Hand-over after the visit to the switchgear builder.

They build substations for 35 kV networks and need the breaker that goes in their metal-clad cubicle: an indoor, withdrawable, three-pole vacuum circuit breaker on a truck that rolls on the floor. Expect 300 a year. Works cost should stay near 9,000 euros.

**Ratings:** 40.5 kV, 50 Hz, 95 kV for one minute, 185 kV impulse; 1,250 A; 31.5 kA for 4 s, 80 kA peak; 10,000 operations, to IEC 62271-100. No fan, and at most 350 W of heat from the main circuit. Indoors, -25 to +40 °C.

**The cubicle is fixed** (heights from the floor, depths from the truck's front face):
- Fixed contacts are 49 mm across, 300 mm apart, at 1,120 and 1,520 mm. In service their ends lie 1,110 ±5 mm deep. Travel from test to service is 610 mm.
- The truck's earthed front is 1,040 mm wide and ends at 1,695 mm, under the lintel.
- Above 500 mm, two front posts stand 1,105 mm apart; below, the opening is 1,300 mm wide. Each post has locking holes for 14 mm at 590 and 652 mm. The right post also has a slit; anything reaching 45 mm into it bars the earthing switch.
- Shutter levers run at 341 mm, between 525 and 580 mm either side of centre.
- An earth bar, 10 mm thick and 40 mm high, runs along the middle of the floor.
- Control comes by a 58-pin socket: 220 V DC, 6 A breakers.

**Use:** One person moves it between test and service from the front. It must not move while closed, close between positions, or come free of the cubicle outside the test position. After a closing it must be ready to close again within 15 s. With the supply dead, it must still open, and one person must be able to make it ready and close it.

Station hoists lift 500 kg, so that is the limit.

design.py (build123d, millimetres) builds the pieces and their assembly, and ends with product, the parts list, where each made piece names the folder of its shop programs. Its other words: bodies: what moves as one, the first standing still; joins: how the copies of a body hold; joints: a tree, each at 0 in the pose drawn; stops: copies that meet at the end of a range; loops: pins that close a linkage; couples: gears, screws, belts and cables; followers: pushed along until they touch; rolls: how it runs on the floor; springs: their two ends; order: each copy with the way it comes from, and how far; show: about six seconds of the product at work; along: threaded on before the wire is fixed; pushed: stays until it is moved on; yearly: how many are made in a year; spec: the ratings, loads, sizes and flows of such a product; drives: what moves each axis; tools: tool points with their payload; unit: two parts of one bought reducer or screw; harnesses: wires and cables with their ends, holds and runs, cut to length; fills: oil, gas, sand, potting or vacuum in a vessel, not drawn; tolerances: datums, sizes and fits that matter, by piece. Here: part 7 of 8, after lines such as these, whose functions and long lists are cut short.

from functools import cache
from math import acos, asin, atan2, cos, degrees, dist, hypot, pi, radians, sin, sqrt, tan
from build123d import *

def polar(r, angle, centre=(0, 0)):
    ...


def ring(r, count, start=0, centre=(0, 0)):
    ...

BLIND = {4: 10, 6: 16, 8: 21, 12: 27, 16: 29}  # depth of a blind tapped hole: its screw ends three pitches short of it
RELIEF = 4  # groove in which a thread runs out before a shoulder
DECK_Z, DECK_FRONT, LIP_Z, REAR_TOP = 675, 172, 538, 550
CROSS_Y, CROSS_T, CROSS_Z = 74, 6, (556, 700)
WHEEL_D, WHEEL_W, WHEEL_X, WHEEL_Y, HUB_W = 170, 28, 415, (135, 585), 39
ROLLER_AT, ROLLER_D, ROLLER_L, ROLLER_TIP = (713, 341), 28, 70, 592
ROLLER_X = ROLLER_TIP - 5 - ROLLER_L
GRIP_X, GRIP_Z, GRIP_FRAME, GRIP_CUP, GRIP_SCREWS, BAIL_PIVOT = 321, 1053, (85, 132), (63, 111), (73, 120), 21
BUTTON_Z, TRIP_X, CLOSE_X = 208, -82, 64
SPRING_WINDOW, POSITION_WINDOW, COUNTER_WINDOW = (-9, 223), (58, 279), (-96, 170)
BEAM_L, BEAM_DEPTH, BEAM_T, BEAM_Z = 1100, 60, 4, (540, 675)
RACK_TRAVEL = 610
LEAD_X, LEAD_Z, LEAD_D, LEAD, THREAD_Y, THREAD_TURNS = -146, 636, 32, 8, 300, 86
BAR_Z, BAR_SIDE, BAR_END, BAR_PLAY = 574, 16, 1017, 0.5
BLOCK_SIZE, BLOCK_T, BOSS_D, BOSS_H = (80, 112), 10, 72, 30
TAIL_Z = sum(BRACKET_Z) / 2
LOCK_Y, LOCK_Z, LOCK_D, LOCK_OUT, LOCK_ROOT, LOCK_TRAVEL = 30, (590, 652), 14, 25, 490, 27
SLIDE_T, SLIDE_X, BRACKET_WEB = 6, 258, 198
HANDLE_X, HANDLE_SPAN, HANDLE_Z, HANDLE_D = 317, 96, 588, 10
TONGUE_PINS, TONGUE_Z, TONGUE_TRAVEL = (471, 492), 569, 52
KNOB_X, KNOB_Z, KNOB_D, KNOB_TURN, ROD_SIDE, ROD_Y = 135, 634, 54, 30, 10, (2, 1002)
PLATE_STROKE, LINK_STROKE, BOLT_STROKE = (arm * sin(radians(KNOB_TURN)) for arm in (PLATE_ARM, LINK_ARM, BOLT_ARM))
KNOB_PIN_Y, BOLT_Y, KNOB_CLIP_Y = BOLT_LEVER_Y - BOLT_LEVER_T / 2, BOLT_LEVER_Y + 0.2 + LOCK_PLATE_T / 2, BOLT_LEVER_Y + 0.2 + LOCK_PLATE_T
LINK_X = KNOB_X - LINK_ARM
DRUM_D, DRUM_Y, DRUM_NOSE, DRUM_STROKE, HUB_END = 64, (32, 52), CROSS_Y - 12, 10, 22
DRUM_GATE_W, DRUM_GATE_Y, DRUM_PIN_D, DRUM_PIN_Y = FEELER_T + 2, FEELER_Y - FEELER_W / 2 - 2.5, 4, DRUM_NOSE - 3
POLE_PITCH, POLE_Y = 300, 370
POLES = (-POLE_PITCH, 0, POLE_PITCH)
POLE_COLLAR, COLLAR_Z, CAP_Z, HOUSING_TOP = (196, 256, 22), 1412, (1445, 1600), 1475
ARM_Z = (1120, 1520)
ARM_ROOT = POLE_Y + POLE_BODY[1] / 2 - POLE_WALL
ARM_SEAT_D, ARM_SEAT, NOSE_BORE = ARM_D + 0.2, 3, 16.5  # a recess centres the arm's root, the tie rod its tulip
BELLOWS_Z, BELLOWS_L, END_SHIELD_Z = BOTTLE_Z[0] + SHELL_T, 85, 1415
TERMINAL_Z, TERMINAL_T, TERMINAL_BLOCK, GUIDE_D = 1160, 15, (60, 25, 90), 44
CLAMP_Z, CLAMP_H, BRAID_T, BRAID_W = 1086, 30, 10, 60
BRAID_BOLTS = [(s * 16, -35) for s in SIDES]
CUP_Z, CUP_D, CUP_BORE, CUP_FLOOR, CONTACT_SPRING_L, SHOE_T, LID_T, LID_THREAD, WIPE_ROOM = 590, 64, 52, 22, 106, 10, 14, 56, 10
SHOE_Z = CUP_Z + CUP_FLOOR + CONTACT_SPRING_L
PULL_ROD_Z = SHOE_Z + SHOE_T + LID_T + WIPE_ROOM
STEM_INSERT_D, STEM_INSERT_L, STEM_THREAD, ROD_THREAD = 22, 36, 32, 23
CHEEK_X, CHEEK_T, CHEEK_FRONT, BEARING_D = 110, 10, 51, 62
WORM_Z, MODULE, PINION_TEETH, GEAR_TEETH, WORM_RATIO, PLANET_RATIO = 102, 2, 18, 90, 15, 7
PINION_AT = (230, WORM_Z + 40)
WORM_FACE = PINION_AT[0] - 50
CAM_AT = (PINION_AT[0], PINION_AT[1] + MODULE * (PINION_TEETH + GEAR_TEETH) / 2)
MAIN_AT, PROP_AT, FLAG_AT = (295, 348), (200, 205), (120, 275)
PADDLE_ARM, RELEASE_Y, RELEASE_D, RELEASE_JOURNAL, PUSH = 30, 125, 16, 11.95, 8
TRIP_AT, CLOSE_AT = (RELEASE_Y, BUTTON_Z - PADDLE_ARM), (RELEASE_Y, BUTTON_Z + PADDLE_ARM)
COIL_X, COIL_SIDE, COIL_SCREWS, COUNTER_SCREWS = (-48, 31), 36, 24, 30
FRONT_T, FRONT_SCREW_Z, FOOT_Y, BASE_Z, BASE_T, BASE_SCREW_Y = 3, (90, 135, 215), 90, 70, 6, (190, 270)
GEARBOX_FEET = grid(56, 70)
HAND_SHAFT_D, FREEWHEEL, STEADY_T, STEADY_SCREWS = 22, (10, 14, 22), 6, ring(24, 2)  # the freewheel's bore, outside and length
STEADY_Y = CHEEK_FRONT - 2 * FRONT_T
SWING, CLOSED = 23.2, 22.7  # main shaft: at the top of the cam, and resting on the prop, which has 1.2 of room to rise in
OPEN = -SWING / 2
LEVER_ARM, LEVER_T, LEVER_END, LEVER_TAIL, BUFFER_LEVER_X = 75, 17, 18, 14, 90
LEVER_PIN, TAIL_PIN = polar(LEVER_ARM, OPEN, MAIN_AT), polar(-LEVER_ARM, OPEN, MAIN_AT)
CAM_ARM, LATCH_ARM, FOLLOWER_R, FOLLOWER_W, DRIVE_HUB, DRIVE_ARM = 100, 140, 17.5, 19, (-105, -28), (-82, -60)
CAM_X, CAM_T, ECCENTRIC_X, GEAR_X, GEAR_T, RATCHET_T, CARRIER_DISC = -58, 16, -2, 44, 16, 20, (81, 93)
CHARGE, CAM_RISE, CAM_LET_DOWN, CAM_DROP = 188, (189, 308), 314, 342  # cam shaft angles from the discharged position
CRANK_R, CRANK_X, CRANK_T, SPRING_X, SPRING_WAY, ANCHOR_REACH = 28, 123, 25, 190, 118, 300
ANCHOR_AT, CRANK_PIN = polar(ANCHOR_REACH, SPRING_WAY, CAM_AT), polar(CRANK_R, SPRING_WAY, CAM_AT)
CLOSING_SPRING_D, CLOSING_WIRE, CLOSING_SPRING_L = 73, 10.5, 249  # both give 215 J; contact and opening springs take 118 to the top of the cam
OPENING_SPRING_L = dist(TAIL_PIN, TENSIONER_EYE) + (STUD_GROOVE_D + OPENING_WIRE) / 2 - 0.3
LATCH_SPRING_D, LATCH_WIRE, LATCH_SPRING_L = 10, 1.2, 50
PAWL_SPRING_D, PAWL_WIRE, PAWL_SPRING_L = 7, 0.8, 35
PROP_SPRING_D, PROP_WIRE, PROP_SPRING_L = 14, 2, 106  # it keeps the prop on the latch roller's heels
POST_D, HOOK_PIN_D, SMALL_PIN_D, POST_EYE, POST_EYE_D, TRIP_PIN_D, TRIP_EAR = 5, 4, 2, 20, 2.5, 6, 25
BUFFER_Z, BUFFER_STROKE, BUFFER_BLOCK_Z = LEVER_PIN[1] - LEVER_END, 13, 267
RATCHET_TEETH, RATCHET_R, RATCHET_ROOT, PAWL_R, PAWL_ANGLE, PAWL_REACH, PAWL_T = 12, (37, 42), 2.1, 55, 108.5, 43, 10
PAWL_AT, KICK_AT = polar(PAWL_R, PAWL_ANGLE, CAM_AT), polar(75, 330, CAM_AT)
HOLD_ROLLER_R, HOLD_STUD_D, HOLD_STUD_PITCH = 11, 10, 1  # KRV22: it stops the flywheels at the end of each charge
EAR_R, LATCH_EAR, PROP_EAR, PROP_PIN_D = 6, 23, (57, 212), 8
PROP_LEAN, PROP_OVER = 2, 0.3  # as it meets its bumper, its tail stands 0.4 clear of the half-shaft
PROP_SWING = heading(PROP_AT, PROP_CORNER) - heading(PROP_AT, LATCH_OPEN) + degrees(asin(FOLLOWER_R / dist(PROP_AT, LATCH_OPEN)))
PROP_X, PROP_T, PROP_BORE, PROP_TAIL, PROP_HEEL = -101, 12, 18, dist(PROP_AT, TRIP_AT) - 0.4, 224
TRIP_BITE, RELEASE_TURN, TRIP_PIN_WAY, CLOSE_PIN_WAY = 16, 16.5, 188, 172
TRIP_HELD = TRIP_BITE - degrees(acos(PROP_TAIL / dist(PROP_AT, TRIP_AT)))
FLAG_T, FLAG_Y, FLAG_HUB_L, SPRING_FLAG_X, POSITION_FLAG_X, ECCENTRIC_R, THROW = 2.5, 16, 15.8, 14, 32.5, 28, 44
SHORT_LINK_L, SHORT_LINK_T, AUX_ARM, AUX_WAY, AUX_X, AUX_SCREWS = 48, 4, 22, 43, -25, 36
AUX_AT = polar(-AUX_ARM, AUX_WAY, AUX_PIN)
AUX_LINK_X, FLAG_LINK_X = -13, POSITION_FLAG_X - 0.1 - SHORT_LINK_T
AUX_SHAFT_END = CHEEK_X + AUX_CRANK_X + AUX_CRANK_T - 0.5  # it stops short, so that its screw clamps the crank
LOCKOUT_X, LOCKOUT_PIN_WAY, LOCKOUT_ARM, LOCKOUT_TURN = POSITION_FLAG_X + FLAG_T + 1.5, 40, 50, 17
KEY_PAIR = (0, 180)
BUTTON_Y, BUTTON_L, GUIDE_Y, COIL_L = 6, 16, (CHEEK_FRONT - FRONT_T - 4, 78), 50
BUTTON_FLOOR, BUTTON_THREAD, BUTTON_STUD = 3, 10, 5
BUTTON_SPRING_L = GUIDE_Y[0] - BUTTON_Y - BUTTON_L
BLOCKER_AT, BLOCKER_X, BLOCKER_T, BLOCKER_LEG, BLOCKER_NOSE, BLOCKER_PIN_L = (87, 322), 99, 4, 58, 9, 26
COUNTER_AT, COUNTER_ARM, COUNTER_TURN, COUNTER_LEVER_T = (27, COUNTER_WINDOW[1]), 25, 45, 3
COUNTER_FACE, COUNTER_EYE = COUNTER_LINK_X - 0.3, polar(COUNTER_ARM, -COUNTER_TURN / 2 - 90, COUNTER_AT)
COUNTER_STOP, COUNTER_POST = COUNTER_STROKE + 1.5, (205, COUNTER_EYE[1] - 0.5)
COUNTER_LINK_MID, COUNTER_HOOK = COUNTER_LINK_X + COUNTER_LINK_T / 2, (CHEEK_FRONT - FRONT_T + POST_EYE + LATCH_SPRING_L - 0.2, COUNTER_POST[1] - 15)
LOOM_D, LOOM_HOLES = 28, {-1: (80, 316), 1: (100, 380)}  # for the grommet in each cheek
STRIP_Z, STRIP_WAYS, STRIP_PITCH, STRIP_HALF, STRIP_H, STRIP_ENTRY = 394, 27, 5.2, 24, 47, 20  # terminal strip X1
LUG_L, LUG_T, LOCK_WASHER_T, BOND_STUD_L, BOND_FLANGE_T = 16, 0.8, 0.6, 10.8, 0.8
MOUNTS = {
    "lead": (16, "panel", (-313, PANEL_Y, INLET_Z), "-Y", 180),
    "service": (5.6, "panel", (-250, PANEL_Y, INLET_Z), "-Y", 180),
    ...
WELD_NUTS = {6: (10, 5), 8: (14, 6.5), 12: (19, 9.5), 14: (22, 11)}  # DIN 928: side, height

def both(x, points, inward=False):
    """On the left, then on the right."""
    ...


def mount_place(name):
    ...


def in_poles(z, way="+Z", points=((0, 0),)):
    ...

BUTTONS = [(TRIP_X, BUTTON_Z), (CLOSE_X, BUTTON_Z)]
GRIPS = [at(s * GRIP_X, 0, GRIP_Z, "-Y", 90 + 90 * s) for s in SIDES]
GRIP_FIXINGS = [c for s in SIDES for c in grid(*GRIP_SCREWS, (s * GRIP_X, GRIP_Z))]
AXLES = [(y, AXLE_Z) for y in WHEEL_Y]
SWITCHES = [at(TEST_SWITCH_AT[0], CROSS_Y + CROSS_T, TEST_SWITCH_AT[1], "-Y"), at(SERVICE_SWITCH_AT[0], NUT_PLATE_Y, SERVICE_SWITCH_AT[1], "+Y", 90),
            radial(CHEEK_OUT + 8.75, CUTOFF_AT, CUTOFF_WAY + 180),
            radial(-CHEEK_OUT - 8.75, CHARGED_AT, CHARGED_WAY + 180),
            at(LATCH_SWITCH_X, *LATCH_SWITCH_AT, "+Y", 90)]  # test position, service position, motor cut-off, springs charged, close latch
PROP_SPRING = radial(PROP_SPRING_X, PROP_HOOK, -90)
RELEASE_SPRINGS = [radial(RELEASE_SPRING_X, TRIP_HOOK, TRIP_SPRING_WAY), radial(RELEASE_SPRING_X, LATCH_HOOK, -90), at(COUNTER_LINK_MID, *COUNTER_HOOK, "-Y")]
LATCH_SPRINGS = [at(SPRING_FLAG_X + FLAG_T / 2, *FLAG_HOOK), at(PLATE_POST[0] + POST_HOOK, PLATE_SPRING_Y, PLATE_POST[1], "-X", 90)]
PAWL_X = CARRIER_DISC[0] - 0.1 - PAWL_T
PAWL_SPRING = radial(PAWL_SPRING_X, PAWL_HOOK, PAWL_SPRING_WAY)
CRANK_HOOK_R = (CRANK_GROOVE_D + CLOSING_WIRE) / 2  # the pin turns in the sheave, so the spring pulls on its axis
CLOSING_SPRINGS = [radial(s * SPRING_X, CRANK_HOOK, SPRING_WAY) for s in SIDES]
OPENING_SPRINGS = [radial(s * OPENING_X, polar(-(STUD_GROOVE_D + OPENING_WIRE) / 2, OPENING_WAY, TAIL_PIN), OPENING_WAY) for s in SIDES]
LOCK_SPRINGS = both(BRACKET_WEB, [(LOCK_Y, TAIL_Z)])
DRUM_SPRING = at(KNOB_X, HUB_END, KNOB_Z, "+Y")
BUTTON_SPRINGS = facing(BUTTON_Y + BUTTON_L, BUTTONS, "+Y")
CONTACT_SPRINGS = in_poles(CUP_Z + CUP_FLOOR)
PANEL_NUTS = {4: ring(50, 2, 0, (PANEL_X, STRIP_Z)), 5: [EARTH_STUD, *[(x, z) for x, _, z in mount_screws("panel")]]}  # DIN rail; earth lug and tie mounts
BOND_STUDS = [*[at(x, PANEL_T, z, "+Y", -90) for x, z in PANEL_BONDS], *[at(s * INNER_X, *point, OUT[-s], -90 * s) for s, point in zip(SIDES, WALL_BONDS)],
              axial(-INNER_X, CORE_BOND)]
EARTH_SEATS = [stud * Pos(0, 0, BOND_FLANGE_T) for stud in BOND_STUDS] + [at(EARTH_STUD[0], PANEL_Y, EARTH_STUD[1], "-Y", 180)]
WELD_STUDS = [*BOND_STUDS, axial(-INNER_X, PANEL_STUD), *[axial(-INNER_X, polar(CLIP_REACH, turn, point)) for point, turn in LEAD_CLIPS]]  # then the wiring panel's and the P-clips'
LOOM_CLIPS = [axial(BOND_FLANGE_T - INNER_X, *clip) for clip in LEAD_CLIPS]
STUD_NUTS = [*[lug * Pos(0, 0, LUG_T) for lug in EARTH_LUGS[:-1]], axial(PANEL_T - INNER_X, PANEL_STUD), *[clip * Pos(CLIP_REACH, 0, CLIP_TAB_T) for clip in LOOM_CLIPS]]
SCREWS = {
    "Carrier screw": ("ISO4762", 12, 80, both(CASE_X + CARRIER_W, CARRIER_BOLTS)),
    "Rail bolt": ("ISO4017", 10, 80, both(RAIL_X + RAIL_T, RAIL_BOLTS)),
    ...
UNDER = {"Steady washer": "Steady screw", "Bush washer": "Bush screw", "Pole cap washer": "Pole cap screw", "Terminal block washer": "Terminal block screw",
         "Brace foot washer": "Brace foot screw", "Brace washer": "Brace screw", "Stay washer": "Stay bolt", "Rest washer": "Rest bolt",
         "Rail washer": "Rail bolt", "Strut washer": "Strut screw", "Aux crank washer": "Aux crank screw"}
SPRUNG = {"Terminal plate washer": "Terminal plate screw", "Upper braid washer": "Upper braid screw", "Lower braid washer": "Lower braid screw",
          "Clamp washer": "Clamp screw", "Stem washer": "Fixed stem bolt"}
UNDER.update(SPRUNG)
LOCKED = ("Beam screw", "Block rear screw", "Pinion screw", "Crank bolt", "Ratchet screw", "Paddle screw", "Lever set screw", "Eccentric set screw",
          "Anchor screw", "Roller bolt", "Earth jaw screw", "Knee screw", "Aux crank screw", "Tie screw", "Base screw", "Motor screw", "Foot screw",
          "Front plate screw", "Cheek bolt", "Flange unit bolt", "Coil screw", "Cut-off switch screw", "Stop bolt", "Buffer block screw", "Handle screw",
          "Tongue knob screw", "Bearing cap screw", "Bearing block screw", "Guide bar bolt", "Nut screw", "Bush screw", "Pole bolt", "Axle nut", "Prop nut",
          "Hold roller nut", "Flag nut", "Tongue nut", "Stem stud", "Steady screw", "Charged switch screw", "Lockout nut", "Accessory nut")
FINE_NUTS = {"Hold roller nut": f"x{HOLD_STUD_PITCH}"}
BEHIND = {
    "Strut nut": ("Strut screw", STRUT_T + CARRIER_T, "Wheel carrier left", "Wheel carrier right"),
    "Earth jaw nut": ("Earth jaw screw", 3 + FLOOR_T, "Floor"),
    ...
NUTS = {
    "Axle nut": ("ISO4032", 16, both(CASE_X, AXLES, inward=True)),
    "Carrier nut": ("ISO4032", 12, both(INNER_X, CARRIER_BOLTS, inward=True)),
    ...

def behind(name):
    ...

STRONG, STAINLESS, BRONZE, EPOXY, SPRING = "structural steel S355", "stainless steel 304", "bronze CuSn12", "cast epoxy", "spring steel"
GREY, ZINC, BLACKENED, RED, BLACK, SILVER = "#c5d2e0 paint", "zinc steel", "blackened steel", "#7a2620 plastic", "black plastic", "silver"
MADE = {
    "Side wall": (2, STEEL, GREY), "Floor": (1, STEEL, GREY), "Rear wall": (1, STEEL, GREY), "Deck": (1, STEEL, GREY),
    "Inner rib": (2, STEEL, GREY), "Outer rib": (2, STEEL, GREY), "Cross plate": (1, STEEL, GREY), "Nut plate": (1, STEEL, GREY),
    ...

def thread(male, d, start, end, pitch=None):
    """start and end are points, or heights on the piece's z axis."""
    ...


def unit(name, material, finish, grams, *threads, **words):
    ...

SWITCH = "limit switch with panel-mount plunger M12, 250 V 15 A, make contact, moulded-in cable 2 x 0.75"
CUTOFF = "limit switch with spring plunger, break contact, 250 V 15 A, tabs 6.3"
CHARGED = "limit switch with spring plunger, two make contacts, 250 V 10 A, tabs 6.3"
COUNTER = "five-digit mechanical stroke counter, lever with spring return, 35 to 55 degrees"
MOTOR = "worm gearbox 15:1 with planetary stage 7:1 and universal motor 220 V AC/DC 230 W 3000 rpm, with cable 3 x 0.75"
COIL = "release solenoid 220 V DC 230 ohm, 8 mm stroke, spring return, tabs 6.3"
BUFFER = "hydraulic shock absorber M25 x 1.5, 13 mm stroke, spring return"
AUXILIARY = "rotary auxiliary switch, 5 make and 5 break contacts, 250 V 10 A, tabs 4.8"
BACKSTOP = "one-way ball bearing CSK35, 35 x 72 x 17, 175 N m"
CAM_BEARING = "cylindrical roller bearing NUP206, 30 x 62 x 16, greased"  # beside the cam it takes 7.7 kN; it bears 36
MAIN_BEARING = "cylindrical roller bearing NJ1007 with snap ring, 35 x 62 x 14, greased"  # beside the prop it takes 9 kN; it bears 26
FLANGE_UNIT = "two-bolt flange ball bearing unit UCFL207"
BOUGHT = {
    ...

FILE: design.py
    "Grip nut": (len(GRIP_FIXINGS), {"bought": "CLINCH M4"}),
    "Rivet": (4, {"bought": "RIVET 3x3"}),
    "Tongue screw": (1, unit("shoulder screw DIN 923 M8 x 5", "steel", ZINC, 12, thread(True, 8, 0, -11))),
    "Racking bearing outer": (1, {"bought": "BEARING 6204"}),
    "Racking bearing inner": (1, {"bought": "BEARING 6204"}),
    "Collar pin": (1, {"bought": "ISO2338 5x40"}),
    "Travel stop pin": (1, {"bought": "ISO2338 8x45"}),
    "Knob pin": (1, {"bought": "ISO2338 4x32"}),
    "Drum stop pin": (1, {"bought": "ISO2338 4x20"}),
    "Bolt pin": (1, {"bought": "ISO2338 6x14"}),
    "Hub circlip": (2, unit("circlip DIN 471 22 x 1.2", SPRING, BLACKENED, 2, flexible=True)),
    "Interlock pin": (2, {"bought": "ISO2338 8x12"}),
    "Guide screw": (5, unit("shoulder screw DIN 923 M6 x 5 with thread lock", "steel", ZINC, 6, thread(True, 6, 0, -9))),
    "Limit switch": (2, unit(SWITCH, "PA6", BLACK, 45, thread(True, 12, 0, 13, 1))),
    "Switch plunger": (2, unit(SWITCH, "steel", "steel", 8)),
    "Switch nut": (1, {"bought": "ISO4035 M12x1"}),
    "Cut-off switch": (2, unit(CUTOFF, "PA6", BLACK, 35)),
    "Cut-off plunger": (2, unit(CUTOFF, "steel", "steel", 8)),
    "Charged switch": (1, unit(CHARGED, "PA6", BLACK, 35)),
    "Charged plunger": (1, unit(CHARGED, "steel", "steel", 8)),
    "Braid": (3, unit("flexible link of laminated copper strip, 600 mm2, with pressed ends", "copper", "copper", 950)),
    "Getter": (3, unit("zirconium getter ring 100 x 88", "steel", "steel", 6)),
    "Guide key": (3, unit("grooved pin ISO 8741 5 x 20", "steel", ZINC, 3)),
    "Guide stud": (3, unit("stainless weld pin 5 x 8", STAINLESS, "stainless steel", 1.2)),
    "Arm sleeve": (6, unit("heat-shrink busbar sleeve 36 kV, 75/30", "HDPE", RED, 260)),
    "Garter spring": (24, unit("stainless garter spring 6 x 80", "stainless spring steel 301", "stainless steel", 20)),
    "Anchor circlip": (2, unit("circlip DIN 471 25 x 1.2", SPRING, BLACKENED, 2, flexible=True)),
    "Gear motor": (1, unit(MOTOR, "aluminium", "dark grey paint", 3900,
                           *[thread(False, 6, (*c, BASE_Z + BASE_T - PINION_AT[1]), (*c, BASE_Z + BASE_T - PINION_AT[1] + 14)) for c in GEARBOX_FEET])),
    "Motor rotor": (1, unit(MOTOR, "steel", "steel", 790)),
    "Worm shaft": (1, unit(MOTOR, "steel", "steel", 290)),
    "Motor output": (1, unit(MOTOR, "steel", "steel", 340, thread(False, 6, GEAR_X + 4, GEAR_X + GEAR_T + 1.5))),
    "Freewheel": (1, unit("drawn cup roller clutch with bearings HFL1022, 10 x 14 x 22, 5.3 N m", "steel", "steel", 8)),
    "Steady circlip": (2, unit("circlip DIN 471 22 x 1.2", SPRING, BLACKENED, 2, flexible=True)),
    "Pinion key": (1, unit("parallel key DIN 6885 5 x 5 x 16", "steel", "steel", 3)),
    "Pinion washer": (1, unit("large washer ISO 7093 M6", "steel", ZINC, 3)),
    "Gear bush": (1, unit("sintered bronze bush 36 x 42", "sintered bronze", "bronze", 90)),
    "Ratchet dowel": (2, unit("slotted spring pin ISO 8752 6 x 30", SPRING, BLACKENED, 4)),
    "Cam shaft key": (2, unit("parallel key DIN 6885 B 8 x 7 x 20", "steel", "steel", 9)),
    "Cam key": (1, unit("parallel key DIN 6885 8 x 7 x 32", "steel", "steel", 13)),
    "Carrier key": (2, unit("parallel key DIN 6885 10 x 8 x 22", "steel", "steel", 12)),
    "Crank lock pin": (2, unit("slotted spring pin ISO 8752 5 x 20", SPRING, BLACKENED, 2)),
    "Kick-out pin": (1, {"bought": "ISO2338 10x50"}),
    "Hold roller": (1, unit("stud-type track roller KRV22", "steel", "steel", 45, thread(True, HOLD_STUD_D, -11, -23, HOLD_STUD_PITCH))),
    "Cam bearing outer": (1, unit(CAM_BEARING, "steel", "steel", 150)),
    "Cam bearing inner": (1, unit(CAM_BEARING, "steel", "steel", 70)),
    "Backstop outer": (1, unit(BACKSTOP, "steel", "steel", 200)),
    "Backstop inner": (1, unit(BACKSTOP, "steel", "steel", 100)),
    "Crank washer": (2, unit("large washer ISO 7094 M10", "steel", ZINC, 19)),
    "Spring adjuster": (2, unit("eye bolt DIN 444 M12 x 75", "steel", ZINC, 95, thread(True, 12, (25, 0, 0), (75, 0, 0)))),
    "Sheave bush": (2, unit("sintered bronze bush 16 x 20 x 16", "sintered bronze", "bronze", 12)),
    "Sheave clip": (2, {"bought": "DIN6799 12"}),
    "Spring tensioner": (2, unit("eye bolt DIN 444 LB M8 x 90", "steel", ZINC, 40, thread(True, 8, (18, 0, 0), (90, 0, 0)))),
    "Anchor shim": (2, unit("slotted shim 24 x 24, from a set of 0.1 to 2", STAINLESS, "stainless steel", 3)),
    "Cheek shim": (6, unit("slotted shim 30 x 30, from a set of 0.1 to 2", STAINLESS, "stainless steel", 5)),
    "Lever key": (8, unit("parallel key DIN 6885 10 x 8 x 40", "steel", "steel", 24)),
    "Drive key": (2, unit("parallel key DIN 6885 10 x 8 x 75", "steel", "steel", 46)),
    "Track roller": (2, unit("full-complement yoke-type track roller NATV15", "steel", "steel", 105)),
    "Main bearing outer": (2, unit(MAIN_BEARING, "steel", "steel", 100)),
    "Main bearing inner": (2, unit(MAIN_BEARING, "steel", "steel", 55)),
    "Flange unit": (2, unit(FLANGE_UNIT, "cast iron", "dark grey paint", 950)),
    "Flange unit ring": (2, unit(FLANGE_UNIT, "steel", "steel", 250)),
    "Link clip": (6, {"bought": "DIN6799 12"}),
    "Wipe adjuster": (3, unit("eye bolt DIN 444 M16 x 75", "steel", ZINC, 170, thread(True, 16, (30, 0, 0), (75, 0, 0)))),
    "Buffer": (1, unit(BUFFER, "steel", BLACKENED, 250, thread(True, 25, -70, 0, 1.5))),
    "Buffer rod": (1, unit(BUFFER, "steel", "chrome", 40)),
    "Tail clip": (3, {"bought": "DIN6799 9"}),
    "Short link screw": (2, unit("shoulder screw DIN 923 M6 x 5 with thread lock", "steel", ZINC, 6, thread(True, 6, 0, -9))),
    "Auxiliary switch": (1, unit(AUXILIARY, "PA6", BLACK, 260, *[thread(False, 5, (*c, 0), (*c, 12)) for c in ring(AUX_SCREWS / 2, 2, 90)])),
    "Auxiliary switch shaft": (1, unit(AUXILIARY, "steel", "steel", 50, thread(False, 4, AUX_SHAFT_END, AUX_SHAFT_END - BLIND[4]))),
    "Flag clip": (3, {"bought": "DIN6799 12"}),
    "Lockout pin": (2, {"bought": "ISO2338 6x24"}),
    "Lockout drive pin": (1, unit("grooved pin ISO 8741 12 x 26", "steel", ZINC, 23)),
    "Prop stop pin": (1, {"bought": "ISO2338 8x30"}),
    "Prop bumper": (1, unit("butyl damping sleeve 8 x 24 x 20, 60 Shore A, rebound under 15%", "rubber IIR", "black rubber", 9.5)),
    "Close latch pin": (1, {"bought": "ISO2338 6x60"}),
    "Flange bush": (4, unit("flanged sintered bronze bush 12 x 16 x 12", "sintered bronze", "bronze", 10)),
    **{name: (count, unit(f"grooved pin with neck DIN 1469 {d} x {long}", "steel", ZINC, round(d * d * long / 160))) for name, count, d, long in (
        ("Pawl post", 1, POST_D, 30), ("Lock plate post", 1, POST_D, 16), ("Cross plate post", 1, POST_D, 20), ("Cheek post", 2, POST_D, 35), ("Hook pin", 1, HOOK_PIN_D, 20),
        ("Prop pin", 1, PROP_PIN_D, 20), ("Prop post", 1, PROP_PIN_D, 40))},
    "Small hook pin": (2, unit("round-head grooved pin ISO 8746 2 x 16", "steel", ZINC, 0.5)),
    "Button clip": (2, {"bought": "DIN6799 6"}),
    "Release coil": (2, unit(COIL, "steel", ZINC, 330, *[thread(False, 4, (*c, 0), (*c, 8)) for c in ring(COIL_SCREWS / 2, 2, 0)])),
    "Coil plunger": (2, unit(COIL, "steel", "steel", 30)),
    "Counter": (1, unit(COUNTER, "ABS", BLACK, 60)),
    "Counter lever": (1, unit(COUNTER, "steel", ZINC, 15, thread(False, 4, *[(COUNTER_ARM, 0, COUNTER_FACE - deep) for deep in (0, COUNTER_LEVER_T)]))),
    "Counter link screw": (2, unit("shoulder screw DIN 923 M4 x 3 with thread lock", "steel", ZINC, 2, thread(True, 4, 0, -6))),
    "Standoff": (4, {"bought": "STANDOFF M3x10"}),
    **{name: (len(PANEL_NUTS[d]), {"bought": f"CLINCH M{d}"}) for name, d in (("DIN rail nut", 4), ("Panel nut", 5))},
    "DIN rail": (1, unit("DIN rail 35 x 7.5, slotted", "steel", ZINC, 51)),
    "Terminal strip": (1, unit(f"{STRIP_WAYS} clip-on terminal blocks 2.5 mm2, 800 V 24 A, with plug-in bridges and end clamps", "PA6", "grey plastic", 230)),
    "Bond stud": (len(WELD_STUDS), unit("weld stud ISO 13918 PT M5 x 10", "steel", "copper", 1.8, thread(True, 5, BOND_FLANGE_T, BOND_STUD_L))),
    "Bond nut": (len(STUD_NUTS), unit("serrated flange nut DIN 6923 M5", "steel", ZINC, 1.8, thread(False, 5, 0, 5))),
    "Earth lock washer": (len(EARTH_SEATS), unit("serrated lock washer DIN 6798 M5", "steel", ZINC, 0.3)),
    "Earth lug": (len(BOND_STUDS), unit("crimp ring lug DIN 46234 M5, 2.5 to 6 mm2", "copper", SILVER, 2)),
    "Motor earth lug": (1, unit("crimp ring lug DIN 46234 M5, 0.5 to 1 mm2", "copper", SILVER, 1)),
    "Loom clip": (len(LOOM_CLIPS), unit("cushioned steel P-clip 15 mm", "steel", ZINC, 8)),
    "Tie mount": (len(MOUNTS), unit("screw-on cable tie mount M5, for ties to 4.8", "PA6 V0", BLACK, 1)),
    "Grommet": (2, unit(f"rubber grommet for a {LOOM_D} hole", "rubber", "black rubber", 5)),
    "Conduit elbow": (1, unit("flanged conduit elbow 32", "PA6", BLACK, 90)),
    "Control lead": (1, unit("flexible conduit 32", "TPE", "black rubber", 385)),
    "Conduit clip": (1, unit("snap-in conduit clip 32", "PA6", BLACK, 8)),
    "Control plug": (1, unit("58-pin control plug 250 V 10 A", "PA6", BLACK, 420)),
    **{name: (len(places), {"bought": f"{standard} M{d}x{length}" + (" with thread lock" if name in LOCKED else ""), "finish": ZINC})
       for name, (standard, d, length, places) in SCREWS.items()},
    **{name: (len(SCREWS[screw][3]), {"bought": f"ISO7089 M{SCREWS[screw][1]}"}) for name, screw in UNDER.items() if name not in SPRUNG},
    **{name: (len(SCREWS[screw][3]), unit(f"conical washer DIN 6796 M{d}", "steel", ZINC, {8: 3, 16: 30}[d]))
       for name, screw in SPRUNG.items() for d in [SCREWS[screw][1]]},
    **{name: (len(places), {"bought": f"{standard} M{d}" + FINE_NUTS.get(name, "") + (" with thread lock" if name in LOCKED else "")})
       for name, (standard, d, places) in NUTS.items()},
    **{name: (len(places), unit(f"square weld nut DIN 928 M{d}", "steel", ZINC, round(side * side * high / 175), thread(False, d, 0, high)))
       for name, (screw, *_) in BEHIND.items() for _, d, _, places in [SCREWS[screw]] for side, high in [WELD_NUTS[d]]},
}

# Where made pieces screw together, or onto a stud
THREADS = {
    "Rod shoe": [thread(True, 16, PULL_ROD_Z - SHOE_Z + RELIEF, PULL_ROD_Z - SHOE_Z + ROD_THREAD)],
    "Stem insert": [thread(False, 16, 0.5, STEM_INSERT_L)],
    "Terminal block": [thread(False, 16, (0, -ARM_SEAT, ARM_Z[0] - TERMINAL_Z), (0, -TERMINAL_BLOCK[1], ARM_Z[0] - TERMINAL_Z))],
    "Upper terminal": [thread(False, 16, *[(0, ARM_ROOT - ARM_SEAT - POLE_Y - deep, ARM_Z[1] - HOUSING_TOP) for deep in (0, BLIND[16])])],
    "Rod insert": [thread(False, 16, 0, BLIND[16])],
    "Spring cup": [thread(False, LID_THREAD, SHOE_Z + SHOE_T - CUP_Z + RELIEF, SHOE_Z + SHOE_T - CUP_Z + LID_T, 2), thread(False, 16, 0, CUP_FLOOR)],
    "Cup lid": [thread(True, LID_THREAD, 0, LID_T, 2)],
    "Roller stud": [thread(True, 12, -21, -10.5)],
    "Drive lever": [thread(False, 12, (0, -CAM_ARM, DRIVE_ARM[0]), (0, -CAM_ARM, DRIVE_ARM[1] - 8)),
                    thread(False, 12, (0, -LATCH_ARM, DRIVE_ARM[0] + 8), (0, -LATCH_ARM, DRIVE_ARM[1]))],
    "Button rod": [thread(True, BUTTON_STUD, BUTTON_Y + BUTTON_L - BUTTON_THREAD, BUTTON_Y + BUTTON_L)],
    "Trip button": [thread(False, BUTTON_STUD, BUTTON_FLOOR, BUTTON_L)],
    "Close button": [thread(False, BUTTON_STUD, BUTTON_FLOOR, BUTTON_L)],
}
PIECES = {name: {"folder": "button" if name.endswith(" button") else name.lower().replace(" ", "_"), "material": material, "finish": finish,
                 **({"threads": THREADS[name]} if name in THREADS else {})} for name, (_, material, finish) in MADE.items()}
PIECES.update({name: words for name, (_, words) in BOUGHT.items()})
COUNTS = {name: entry[0] for name, entry in {**MADE, **BOUGHT}.items()}


def every(*names):
    """All copies of these pieces; a name with its number stands for itself."""
    return [copy for name in names for copy in ([f"{name}-{k + 1}" for k in range(COUNTS[name])] if name in COUNTS else [name])]


def share(k, parts, *names):
    """The copies that belong to the k-th of so many sides, poles or arms."""
    return [copy for name in names for n in [COUNTS[name] // parts] for copy in every(name)[(k - 1) * n:k * n]]


def joined(how, base, *names):
    return [[copy, base, how] for copy in every(*names)]


def paired(how, a, b):
    """Each copy of b takes its share of the copies of a."""
    return [[copy, base, how] for k, base in enumerate(every(b), 1) for copy in share(k, COUNTS[b], a)]


RIGHT, LEFT, REAR, FRONT, UP, DOWN = [1, 0, 0], [-1, 0, 0], [0, 1, 0], [0, -1, 0], [0, 0, 1], [0, 0, -1]
HANDS = {1: ("left", LEFT, RIGHT), 2: ("right", RIGHT, LEFT)}  # name, outward, inward
PHASES = {1: "A", 2: "B", 3: "C"}
RELEASES = {1: "trip", 2: "close"}
PLUNGERS = {"test switch": "Switch plunger-1", "service switch": "Switch plunger-2", "cut-off switch": "Cut-off plunger-1", "charged switch": "Charged plunger-1",
            "latch switch": "Cut-off plunger-2"}


def spot(place, z=0):
    return [round(v, 3) for v in (place * Pos(0, 0, z)).position]


def axis_of(place):
    return [round(v, 5) for v in place.z_axis.direction]


def slant(angle):
    return [0, *polar(1, angle)]


# The track rollers turn on their own needles; each is listed with the shaft that carries it
BODIES = {
    "truck": ["Floor-1"],
    **{f"wheel {k}": share(k, 4, "Wheel", "Wheel bush") for k in range(1, 5)},
    **{f"{hand} roller": [f"Shutter roller-{k}"] for k, (hand, *_) in HANDS.items()},
    **{f"{hand} bail": [f"Grip bail-{k}"] for k, (hand, *_) in HANDS.items()},
    "beam": every("Beam", "Instruction plate", "End plate left", "End plate right", "Pin sleeve", "Slide bracket", "Beam screw", "Lock spring", "Bearing block",
                  "Bearing cap", "Racking bearing outer", "Bearing cap screw", "Bearing block screw", "Block rear screw", "Guide bar", "Guide bar bolt", "Travel stop pin",
                  "Bolt guide", "Feeler guide", "Beam nut", "Block nut"),
    **{f"{hand} lock": share(k, 2, "Lock slide", "Lock pin", "Beam handle", "Handle screw") + every(f"Lock feeler {hand}") for k, (hand, *_) in HANDS.items()},
    "tongue": every("Tongue", "Tongue feeler", "Tongue knob", "Tongue knob screw", "Tongue screw", "Tongue nut"),
    "lead screw": every("Lead screw", "Racking bearing inner", "Crank collar", "Collar pin"),
    "knob": every("Knob", "Knob hub", "Knob pin", "Interlock rod", "Hub circlip-1", "Bolt lever", "Bolt pin", "Drum spring", "Drum stop pin"),
    "lock drum": ["Lock drum-1"],
    "screw bolt": every("Bolt slide", "Screw bolt"),
    "interlock lever": every("Lever hub", "Interlock lever", "Interlock pin", "Hub circlip-2"),
    "lock plate": ["Lock plate-1", "Lock plate post-1"],
    "trip link": ["Trip link-1"],
    **{name: [plunger] for name, plunger in PLUNGERS.items()},
    "motor": ["Motor rotor-1"],
    "worm": ["Worm shaft-1"],
    "charging shaft": every("Charging shaft", "Freewheel", "Steady circlip"),
    "pinion": every("Motor output", "Pinion", "Pinion key", "Pinion washer", "Pinion screw"),
    "charging gear": every("Charging gear", "Ratchet wheel", "Gear bush", "Ratchet dowel", "Ratchet screw"),
    "cam shaft": every("Cam shaft", "Cam shaft key", "Cam key", "Carrier key", "Closing cam", "Cam spacer", "Eccentric", "Eccentric set screw", "Pawl carrier",
                       "Pawl pivot", "Pawl spring", "Pawl post-1", "Hold roller", "Hold roller nut", "Cam bearing inner", "Crank", "Crank pin", "Crank lock pin",
                       "Backstop inner", "Crank washer", "Crank bolt", "Sheave clip"),
    **{f"{hand} sheave": share(k, 2, "Hook sheave", "Sheave bush") for k, (hand, *_) in HANDS.items()},
    "pawl": ["Pawl-1", "Small hook pin-1"],
    "main shaft": every("Main shaft", "Lever key", "Drive key", "Pole lever", "Lever set screw", "Drive lever", "Roller stud", "Track roller", "Shaft ring",
                        "Main bearing inner", "Flange unit ring", "Tail pin", "Tail clip-1", "Tail clip-2", "Spring stud", "Lockout drive pin"),
    **{f"link {phase}": share(k, 3, "Pole link", "Link pin", "Link clip") for k, phase in PHASES.items()},
    **{f"cup {phase}": share(k, 3, "Spring cup", "Cup lid", "Contact spring", "Wipe adjuster", "Wipe lock nut") for k, phase in PHASES.items()},
    **{f"contact {phase}": share(k, 3, "Moving stem", "Stem insert", "Rod shoe", "Pull rod", "Stem stud", "Stem clamp", "Clamp screw", "Clamp washer", "Lower braid screw",
                                 "Lower braid washer")
       + share(k, 6, "Rod insert", "Field cup", "Contact post", "Contact disc", "Stem shield") + [f"Rod insert-{k + 3}"] for k, phase in PHASES.items()},
    "buffer": ["Buffer rod-1"],
    "auxiliary link": ["Short link-1"],
    "auxiliary switch": every("Auxiliary switch shaft", "Aux crank", "Aux crank screw", "Aux crank washer", "Short link screw-1"),
    "flag link": ["Short link-2"],
    "position flag": ["Position flag-1", "Flag hub-2", "Short link screw-2", "Flag nut-1", "Lockout screw-1", "Lockout nut-1"],
    "close lockout": ["Close lockout-1", "Flag hub-3"],
    "knob lockout": ["Knob lockout-1"],
    "counter": ["Counter lever-1", "Counter link screw-1"],
    "counter link": ["Counter link-1"],
    "charge flag": ["Charge flag-1", "Flag hub-1"],
    "prop": ["Prop-1", "Prop pin-1"],
    "trip shaft": ["Trip shaft-1", "Trip pin-1", "Small hook pin-2", *share(1, 2, "Paddle", "Paddle screw")],
    "close shaft": ["Close shaft-1", "Close latch-1", "Close latch pin-1", "Lockout pin-1", "Lockout pin-2", "Hook pin-1", *share(2, 2, "Paddle", "Paddle screw")],
    **{f"{name} button": [f"{name.title()} button-1", *share(k, 2, "Button rod", "Button clip")] for k, name in RELEASES.items()},
    **{f"{name} coil": [f"Coil plunger-{k}"] for k, name in RELEASES.items()},
}

# Weld nuts and studs: the copy, what it is welded to, and its place
WELDED_ON = [
    *[(nut, every(*hosts)[k * len(every(*hosts)) // COUNTS[name]], place)
      for name, (_, _, *hosts) in BEHIND.items() for k, (nut, place) in enumerate(zip(every(name), behind(name)))],
    *zip(every("Bond stud"), ("Shield-1", "Cover-1", "Side wall-1", "Side wall-2", *5 * ["Side wall-1"]), WELD_STUDS, strict=True),
]

JOINS = [
    *[[copy, host, "weld"] for copy, host, _ in WELDED_ON],
    *joined("weld", "Floor-1", "Side wall", "Rear wall", "Inner rib", "Outer rib"),
    *joined("weld", "Deck-1", "Side wall", "Rear wall", "Inner rib", "Outer rib"),
    *joined("weld", "Rear wall-1", "Side wall", "Inner rib", "Outer rib"),
    *joined("weld", "Cross plate-1", "Side wall"),
    *joined("weld", "Nut plate-1", "Inner rib-1", "Outer rib-1"),
    *paired("weld", "Cover lug", "Side wall"),
    ["Carrier plate-1", "Wheel carrier left-1", "weld"], ["Carrier plate-2", "Wheel carrier right-1", "weld"],
    ["Rail strut-1", "Shutter rail left-1", "weld"], ["Rail strut-2", "Shutter rail right-1", "weld"],
    *paired("press", "Wheel bush", "Wheel"),
    ["Control plate-1", "Cover-1", "glue"], ["Instruction plate-1", "Beam-1", "glue"],
    *paired("weld", "Lock pin", "Lock slide"), ["Screw bolt-1", "Bolt slide-1", "weld"], ["Bolt guide-1", "Beam-1", "weld"], ["Bolt pin-1", "Bolt lever-1", "press"],
    *[join for k, (hand, *_) in HANDS.items() for join in joined("weld", f"End plate {hand}-1", *share(k, 2, "Pin sleeve"))],
    *[[f"Lock feeler {hand}-1", f"Lock slide-{k}", "weld"] for k, (hand, *_) in HANDS.items()],
    ["Tongue feeler-1", "Tongue-1", "weld"], ["Feeler guide-1", "Beam-1", "weld"], ["Drum stop pin-1", "Interlock rod-1", "press"],
    ["Collar pin-1", "Lead screw-1", "press"], ["Travel stop pin-1", "Guide bar-1", "press"], ["Knob-1", "Knob hub-1", "press"], ["Knob pin-1", "Knob hub-1", "press"],
    ["Lever hub-1", "Interlock lever-1", "solder"],  # silver brazed with a torch
    *joined("press", "Interlock lever-1", "Interlock pin"), ["Prop bumper-1", "Prop stop pin-1", "glue"],
    ["Prop pin-1", "Prop-1", "press"], ["Hook pin-1", "Close latch-1", "press"], ["Small hook pin-1", "Pawl-1", "press"], ["Small hook pin-2", "Trip pin-1", "press"],
    ["Spring stud-1", "Pole lever-1", "press"], ["Spring stud-2", "Pole lever-3", "press"], ["Eye post-1", "Tie rod-1", "press"], ["Eye post-2", "Front plate-1", "press"],
    *joined("press", "Pawl carrier-1", "Pawl post", "Pawl pivot"), ["Lock plate post-1", "Lock plate-1", "press"], ["Cross plate post-1", "Cross plate-1", "press"],
    *joined("press", "Cheek left-1", "Prop post", "Prop stop pin", "Flange bush-1", "Flange bush-2", "Cam bearing outer-1", "Main bearing outer-1"),
    *joined("press", "Cheek right-1", "Cheek post", "Kick-out pin", "Flange bush-3", "Flange bush-4", "Backstop outer", "Main bearing outer-2"),
    *joined("press", "Charging gear-1", "Gear bush", "Ratchet dowel"),
    *joined("glue", "Main shaft-1", "Main bearing inner"),  # retaining compound
    *joined("press", "Cam shaft-1", "Cam bearing inner", "Backstop inner"), *paired("press", "Sheave bush", "Hook sheave"),
    *paired("press", "Crank pin", "Crank"), *paired("press", "Crank lock pin", "Crank"),
    ["Freewheel-1", "Charging shaft-1", "press"], ["Tail pin-1", "Pole lever-2", "press"], ["Trip pin-1", "Trip shaft-1", "press"],
    *joined("press", "Close shaft-1", "Close latch pin", "Lockout pin"),

    ["Lockout pivot-1", "Cheek right-1", "press"], ["Lockout drive pin-1", "Pole lever-4", "press"], ["Counter post-1", "Cheek left-1", "press"],
    ["Flag hub-1", "Charge flag-1", "solder"], ["Flag hub-2", "Position flag-1", "solder"], ["Flag hub-3", "Close lockout-1", "solder"],
    *joined("press", "Wiring panel-1", "Standoff", "DIN rail nut", "Panel nut"), *joined("press", "Shield-1", "Grip nut"),
    ["Terminal strip-1", "DIN rail-1", "snap"],
    ["Control lead-1", "Conduit elbow-1", "press"], ["Control lead-1", "Control plug-1", "press"],  # the fittings' own claws grip the conduit
    *[[housing, insert, "overmould"] for insert, housing, _ in paired("", "Housing insert", "Pole housing")],
    *paired("overmould", "Bore liner", "Pole housing"),
    *[[f"Pull rod-{k}", f"Rod insert-{n}", "overmould"] for k in PHASES for n in (k, k + 3)],
    *[[f"Arm shroud-{2 * k - n}", f"{boss}-{k}", "glue"] for k in PHASES for n, boss in enumerate(("Pole cap", "Pole housing"))],
    *[[f"{a}-{k + i}", f"{b}-{k + j}", "braze"] for k in PHASES for a, i, b, j in (
        ("Contact disc", 0, "Field cup", 0), ("Field cup", 0, "Moving stem", 0), ("Stem shield", 0, "Moving stem", 0), ("Stem insert", 0, "Moving stem", 0),
        ("Lower end cap", 0, "Ceramic", 0), ("Centre ring", 0, "Ceramic", 0), ("Arc shield", 0, "Centre ring", 0), ("Centre ring", 0, "Ceramic", 3),
        ("Upper end cap", 0, "Ceramic", 3), ("Upper end cap", 0, "Fixed stem", 0), ("Stem shield", 3, "Fixed stem", 0), ("Field cup", 3, "Fixed stem", 0),
        ("Contact disc", 3, "Field cup", 3), ("Contact post", 0, "Moving stem", 0), ("Contact post", 3, "Fixed stem", 0))],
    *[[f"Interrupter jacket-{k}", copy, "overmould"] for k in PHASES
      for copy in (f"Ceramic-{k}", f"Ceramic-{k + 3}", *share(k, 3, "Centre ring", "Lower end cap", "Upper end cap"))],
    *[join for k in PHASES for join in ([f"Rod shoe-{k}", f"Rod insert-{k}", "glue"], [f"Cup lid-{k}", f"Spring cup-{k}", "glue"])],  # thread lock
    *paired("weld", "Bellows", "Lower end cap"), *paired("weld", "Getter", "Upper end cap"), *paired("weld", "Guide stud", "Lower end cap"),
    *paired("press", "Guide key", "Stem guide"),
    *paired("press", "Cap plug", "Pole cap"), *paired("press", "Cap seal", "Pole housing"), *paired("press", "Cap seal", "Pole cap"),
    *paired("press", "Arm sleeve", "Arm tube"),  # shrunk on by heat, and drawn as shrunk
]


def hinge(moves, at, axis, limits=None, on="truck", name=None, **words):
    return {"name": name or moves, "type": "hinge", "on": on, "moves": moves, "at": list(at), "axis": axis, **({"range": limits} if limits else {}), **words}


def slide(*place, **words):
    return {**hinge(*place, **words), "type": "slide"}


def cross_hinge(moves, x, point, limits=None, **words):
    return hinge(moves, (x, *point), RIGHT, limits, **words)


CLOSING_STROKE = 360 - CHARGE
CUP_STROKE = 2 * LEVER_ARM * sin(radians(SWING / 2))
CRANK_TURN = RACK_TRAVEL / LEAD * 360
TRIPPED = {"trip shaft": TRIP_HELD - RELEASE_TURN}
UNLOCKED = {**TRIPPED, "knob": KNOB_TURN}

JOINTS = [
    *[hinge(f"wheel {k}", spot(place), RIGHT) for k, place in enumerate(both(WHEEL_X, AXLES), 1)],
    *[hinge(f"{HANDS[k][0]} roller", spot(place, ROLLER_L / 2), RIGHT) for k, place in enumerate(both(ROLLER_X, [ROLLER_AT]), 1)],
    *[hinge(f"{HANDS[k][0]} bail", spot(grip * Pos(-BAIL_PIVOT, 0, -1)), axis, [0, 90], holds_by="hand") for k, grip, axis in zip(HANDS, GRIPS, (DOWN, UP))],
    # The beam stays locked in the cubicle while the truck rolls away from it.
    slide("beam", (LEAD_X, CROSS_Y, BAR_Z), FRONT, [0, RACK_TRAVEL], name="racking", after=UNLOCKED),
    hinge("lead screw", (LEAD_X, 7 - BOSS_H, LEAD_Z), REAR, [0, CRANK_TURN], on="beam", after=UNLOCKED),
    *[slide(f"{hand} lock", (out[0] * HANDLE_X, LOCK_Y, TAIL_Z), inward, [0, LOCK_TRAVEL], on="beam") for hand, out, inward in HANDS.values()],
    slide("tongue", (TONGUE_PINS[0], BEAM_T, TONGUE_Z), LEFT, [0, TONGUE_TRAVEL], on="beam"),
    hinge("knob", (KNOB_X, BEAM_T / 2, KNOB_Z), REAR, [0, KNOB_TURN], on="beam", after=TRIPPED),
    slide("lock drum", (KNOB_X, DRUM_GATE_Y, KNOB_Z), REAR, [-1, DRUM_STROKE], on="knob"),
    slide("screw bolt", (0, BOLT_Y, LEAD_Z), RIGHT, [0, BOLT_STROKE], on="beam"),
    hinge("interlock lever", (KNOB_X, CROSS_Y + CROSS_T / 2, KNOB_Z), REAR, [0, KNOB_TURN]),
    slide("lock plate", (0, CROSS_Y, BAR_Z), RIGHT, [0, PLATE_STROKE]),
    slide("trip link", (LINK_X, CROSS_Y, KNOB_Z), UP, [0, LINK_STROKE]),
    *[slide(name, spot(place), axis_of(place), limits) for name, place, limits in zip(PLUNGERS, SWITCHES, ([-2, 3], *[[-5, 0]] * 4))],

    # Gear and cam shaft turn on one way from cycle to cycle; their ranges are one cycle, without the flywheels' overrun
    cross_hinge("charging gear", GEAR_X, CAM_AT, [0, CHARGE], name="charge"),
    cross_hinge("pinion", 0, PINION_AT),
    hinge("worm", (0, PINION_AT[0], WORM_Z), REAR),
    hinge("motor", (0, WORM_FACE + 188, WORM_Z), REAR),
    hinge("charging shaft", (0, STEADY_Y - STEADY_T / 2, WORM_Z), REAR),
    cross_hinge("cam shaft", GEAR_X, CAM_AT, [0, CLOSING_STROKE], on="charging gear", name="closing stroke",
                after={"charge": CHARGE, "close button": PUSH, "main shaft": SWING}),
    cross_hinge("pawl", PAWL_X + PAWL_T / 2, PAWL_AT, [0, 20], on="cam shaft"),
    *[cross_hinge(f"{hand} sheave", out[0] * SPRING_X, CRANK_PIN, on="cam shaft") for hand, out, _ in HANDS.values()],
    cross_hinge("main shaft", 0, MAIN_AT, [0, SWING]),
    *[joint for x, phase in zip(POLES, PHASES.values()) for joint in (
        cross_hinge(f"link {phase}", x, LEVER_PIN, on="main shaft"),
        slide(f"cup {phase}", (x, POLE_Y, DECK_Z), UP, [0, CUP_STROKE]),
        slide(f"contact {phase}", (x, POLE_Y, SHOE_Z), UP, [-WIPE_ROOM, 0], on=f"cup {phase}", name=f"wipe {phase}"))],
    slide("buffer", (BUFFER_LEVER_X, LEVER_PIN[0], BUFFER_BLOCK_Z), UP, [0, BUFFER_STROKE]),
    cross_hinge("auxiliary link", AUX_LINK_X + SHORT_LINK_T / 2, TAIL_PIN, on="main shaft"),
    cross_hinge("auxiliary switch", AUX_X, AUX_AT),
    cross_hinge("flag link", FLAG_LINK_X + SHORT_LINK_T / 2, TAIL_PIN, on="main shaft"),
    cross_hinge("position flag", POSITION_FLAG_X, FLAG_AT),
    cross_hinge("close lockout", LOCKOUT_X, FLAG_AT, [-LOCKOUT_TURN, 1]),
    cross_hinge("knob lockout", BLOCKER_X + BLOCKER_T / 2, BLOCKER_AT),
    cross_hinge("counter", COUNTER_WINDOW[0], COUNTER_AT, [-1, COUNTER_TURN + 4]),
    slide("counter link", (COUNTER_LINK_MID, *COUNTER_POST), REAR, [0, COUNTER_STOP]),
    cross_hinge("charge flag", SPRING_FLAG_X, FLAG_AT, [-1, 18]),
    cross_hinge("prop", PROP_X + PROP_T / 2, PROP_AT, [-0.5, PROP_SWING + PROP_OVER]),
    cross_hinge("trip shaft", 0, TRIP_AT, [TRIP_HELD - RELEASE_TURN, TRIP_HELD], after={"main shaft": SWING}),
    cross_hinge("close shaft", 0, CLOSE_AT, [0, RELEASE_TURN]),
    *[slide(f"{name} button", (BUTTONS[k - 1][0], CHEEK_FRONT, BUTTON_Z), REAR, [0, PUSH]) for k, name in RELEASES.items()],
    *[slide(f"{name} coil", (COIL_X[k - 1], CHEEK_FRONT + COIL_L / 2, BUTTON_Z), REAR, [0, PUSH]) for k, name in RELEASES.items()],
]

STOPS = [
    ("racking", 0, "Beam-1", "Beam rest-1"), ("racking", RACK_TRAVEL, "Travel stop pin-1", "Nut plate-1"),
    *[stop for k, (hand, *_) in HANDS.items() for stop in ((f"{hand} lock", 0, f"Lock slide-{k}", f"Pin sleeve-{2 * k}"),
                                                         (f"{hand} lock", LOCK_TRAVEL, f"Beam handle-{k}", "Beam-1"))],
    ("tongue", 0, "Tongue knob-1", "Beam-1"), ("tongue", TONGUE_TRAVEL, "Tongue screw-1", "Beam-1"),
    ("lock plate", 0, "Lock plate-1", "Guide screw-1"), ("lock plate", PLATE_STROKE, "Lock plate-1", "Guide screw-1"),
    ("lock drum", DRUM_STROKE, "Lock drum-1", "Drum stop pin-1"),
    ("charge", CHARGE, "Hold roller-1", "Close latch-1"),
    ("main shaft", 0, "Pole lever-4", "Opening stop-1"),
    *[("counter link", at, "Counter link-1", "Counter link screw-2") for at in (0, COUNTER_STOP)],
    ("prop", PROP_SWING + PROP_OVER, "Prop-1", "Prop bumper-1"),
    *[(f"wipe {phase}", 0, f"Rod shoe-{k}", f"Cup lid-{k}") for k, phase in PHASES.items()],
    *[(f"{name} button", at, f"{piece}-{k}", f"Button guide-{k}") for k, name in RELEASES.items() for at, piece in ((0, "Button clip"), (PUSH, "Button rod"))],
]

# joint, the way its spring or its weight pushes it, its copy, and what that meets
FOLLOWING = [
    ("pawl", -1, "Pawl-1", "Ratchet wheel-1", "Kick-out pin-1"),
    ("prop", 1, "Prop-1", "Track roller-2"),
    *[(f"wipe {phase}", 1, f"Contact disc-{k}", f"Contact disc-{k + 3}") for k, phase in PHASES.items()],
    ("buffer", 1, "Buffer rod-1", "Pole lever-4"),
    ("charge flag", -1, "Charge flag-1", "Eccentric-1"),
    ("close shaft", -1, "Paddle-2", "Button rod-2", "Coil plunger-2"),
    ("test switch", 1, "Switch plunger-1", "Beam-1"),
    ("service switch", 1, "Switch plunger-2", "Travel stop pin-1"),
    ("cut-off switch", 1, "Cut-off plunger-1", "Crank-2"),
    ("charged switch", 1, "Charged plunger-1", "Crank-1"),
    ("latch switch", 1, "Cut-off plunger-2", "Lockout pin-2"),
    ("counter link", -1, "Counter link-1", "Drive lever-1"),
    ("counter", -1, "Counter link screw-1", "Counter link-1"),
    ("lock drum", 1, "Lock drum-1", "Lever hub-1"),
    ("close lockout", -1, "Close lockout-1", "Lockout screw-1", "Lockout pin-1"),
]


def springs(name, places, length, *bodies):
    return [{"copy": copy, "from": [a, spot(place)], "to": [b, spot(place, length)]} for copy, place, (a, b) in zip(every(name), places, bodies)]


SPRINGS = [
    *springs("Closing spring", [place * Pos(0, 0, CRANK_HOOK_R) for place in CLOSING_SPRINGS], CLOSING_SPRING_L,
             ("left sheave", "truck"), ("right sheave", "truck")),  # its length is laid off from the crank pin's axis
    *springs("Opening spring", OPENING_SPRINGS, OPENING_SPRING_L, *[("main shaft", "truck")] * 2),
    *springs("Contact spring", CONTACT_SPRINGS, CONTACT_SPRING_L, *[(f"cup {phase}", f"contact {phase}") for phase in PHASES.values()]),
    # Bellows and braid are no springs: each is fast to both bodies and flexes between them, the bellows welded at both ends
    *springs("Bellows", in_poles(BELLOWS_Z), BELLOWS_L, *[("truck", f"contact {phase}") for phase in PHASES.values()]),
    *springs("Braid", in_poles(CLAMP_Z - BRAID_T / 2, points=[(0, BRAID_BOLTS[0][1])]), TERMINAL_Z - CLAMP_Z, *[(f"contact {phase}", "truck") for phase in PHASES.values()]),
    *springs("Latch spring", LATCH_SPRINGS, LATCH_SPRING_L, *[(body, "truck") for body in ("charge flag", "lock plate")]),
    *springs("Prop spring", [PROP_SPRING], PROP_SPRING_L, ("prop", "truck")),
    *springs("Release spring", RELEASE_SPRINGS, LATCH_SPRING_L, ("trip shaft", "truck"), ("close shaft", "truck"), ("counter link", "truck")),
    *springs("Pawl spring", [PAWL_SPRING], PAWL_SPRING_L, ("pawl", "cam shaft")),
    *springs("Button spring", BUTTON_SPRINGS, BUTTON_SPRING_L, ("trip button", "truck"), ("close button", "truck")),
    *springs("Lock spring", LOCK_SPRINGS, SLIDE_X - BRACKET_WEB, ("beam", "left lock"), ("beam", "right lock")),
    *springs("Drum spring", [DRUM_SPRING], DRUM_Y[0] - HUB_END, ("knob", "lock drum")),
]


# ---- Order of assembly

def put(names, way=None, travel=60, **words):
    copies = every(*([names] if isinstance(names, str) else names))
    return {"put": copies, **({"from": list(way), "travel": travel} if way else {}), **words}


def group(name, steps, way=None, travel=60, **words):
    """Built aside, then put in."""
    return [{"group": name, "steps": steps}, put("@" + name, way, travel, **words)]


def fasten(*names, way_out=None):
    """Washers, screws and nuts go in along their own axes, those that lie alike in one step."""
    steps = {}
    for copy in every(*names):
        name, number = copy.rsplit("-", 1)
        places, travel = (SCREWS[name][3], SCREWS[name][2] + 1) if name in SCREWS else (NUTS[name][2], 30)
        way = axis_of(places[int(number) - 1])
        for piece in [washer for washer, screw in UNDER.items() if screw == name] + [name]:
            step = put([], path=[[(travel + 5) * v for v in way], *way_out]) if way_out else put([], way, travel)
            steps.setdefault((piece, *way), step)["put"].append(f"{piece}-{number}")
    return list(steps.values())


def mounts_on(*walls, way_out=()):
    steps = []
    for k, name in enumerate(MOUNTS, 1):
        if MOUNTS[name][1] in walls:
            lift = [20 * v for v in axis_of(mount_place(name))]
            steps += [put(f"Tie mount-{k}", path=[lift, *way_out]), *fasten(f"Mount screw-{k}", way_out=way_out)]
    return steps


def from_sides(*names, travel=60):
    return [put(share(k, 2, name), out, travel) for name in names for k, (_, out, _) in HANDS.items()]


def prepared(host):
    """A piece, then the nuts and studs that are welded to it."""
    steps = {}
    for copy, on, place in WELDED_ON:
        if on == host:
            steps.setdefault(tuple(axis_of(place)), put([], axis_of(place)))["put"].append(copy)
    return [put(host), *steps.values()]


def put_prepared(name, *ways, travel=60):
    return [step for host, way in zip(every(name), ways) for step in group(host.lower(), prepared(host), way, travel)]


def bond(k):
    way = axis_of(BOND_STUDS[k - 1])
    return [put(copy, way, 30) for copy in (f"Earth lock washer-{k}", RING_LUGS[k - 1], f"Bond nut-{k}")]


def key_pair(name, k):
    return [put(f"{name}-{k + n * COUNTS[name] // 2}", slant(OPEN + turn), 20) for n, turn in enumerate(KEY_PAIR)]


def running_gear(k):
    hand, out, inward = HANDS[k]
    wheels = [step for n in (2 * k - 1, 2 * k) for step in group(f"wheel {n}", [put(f"Wheel-{n}"), put(f"Wheel bush-{n}", out)], DOWN, 120)]
    carrier = [*prepared(f"Wheel carrier {hand}-1"), put(f"Carrier plate-{k}", inward), *wheels, put(share(k, 2, "Axle"), out, 90),
               *fasten(*share(k, 2, "Axle nut")), put(share(k, 2, "Carrier spacer"), DOWN)]
    rail = [put(f"Shutter rail {hand}"), put(f"Rail strut-{k}", inward), put(f"Roller pin-{k}", out), *fasten(f"Roller bolt-{k}"),
            put(f"Shutter roller-{k}", out, 90), put(f"Roller clip-{k}", FRONT, 30)]
    return [*group(f"{hand} carrier", carrier, out), put(share(k, 2, "Rail post"), out), *group(f"{hand} rail", rail, out)]
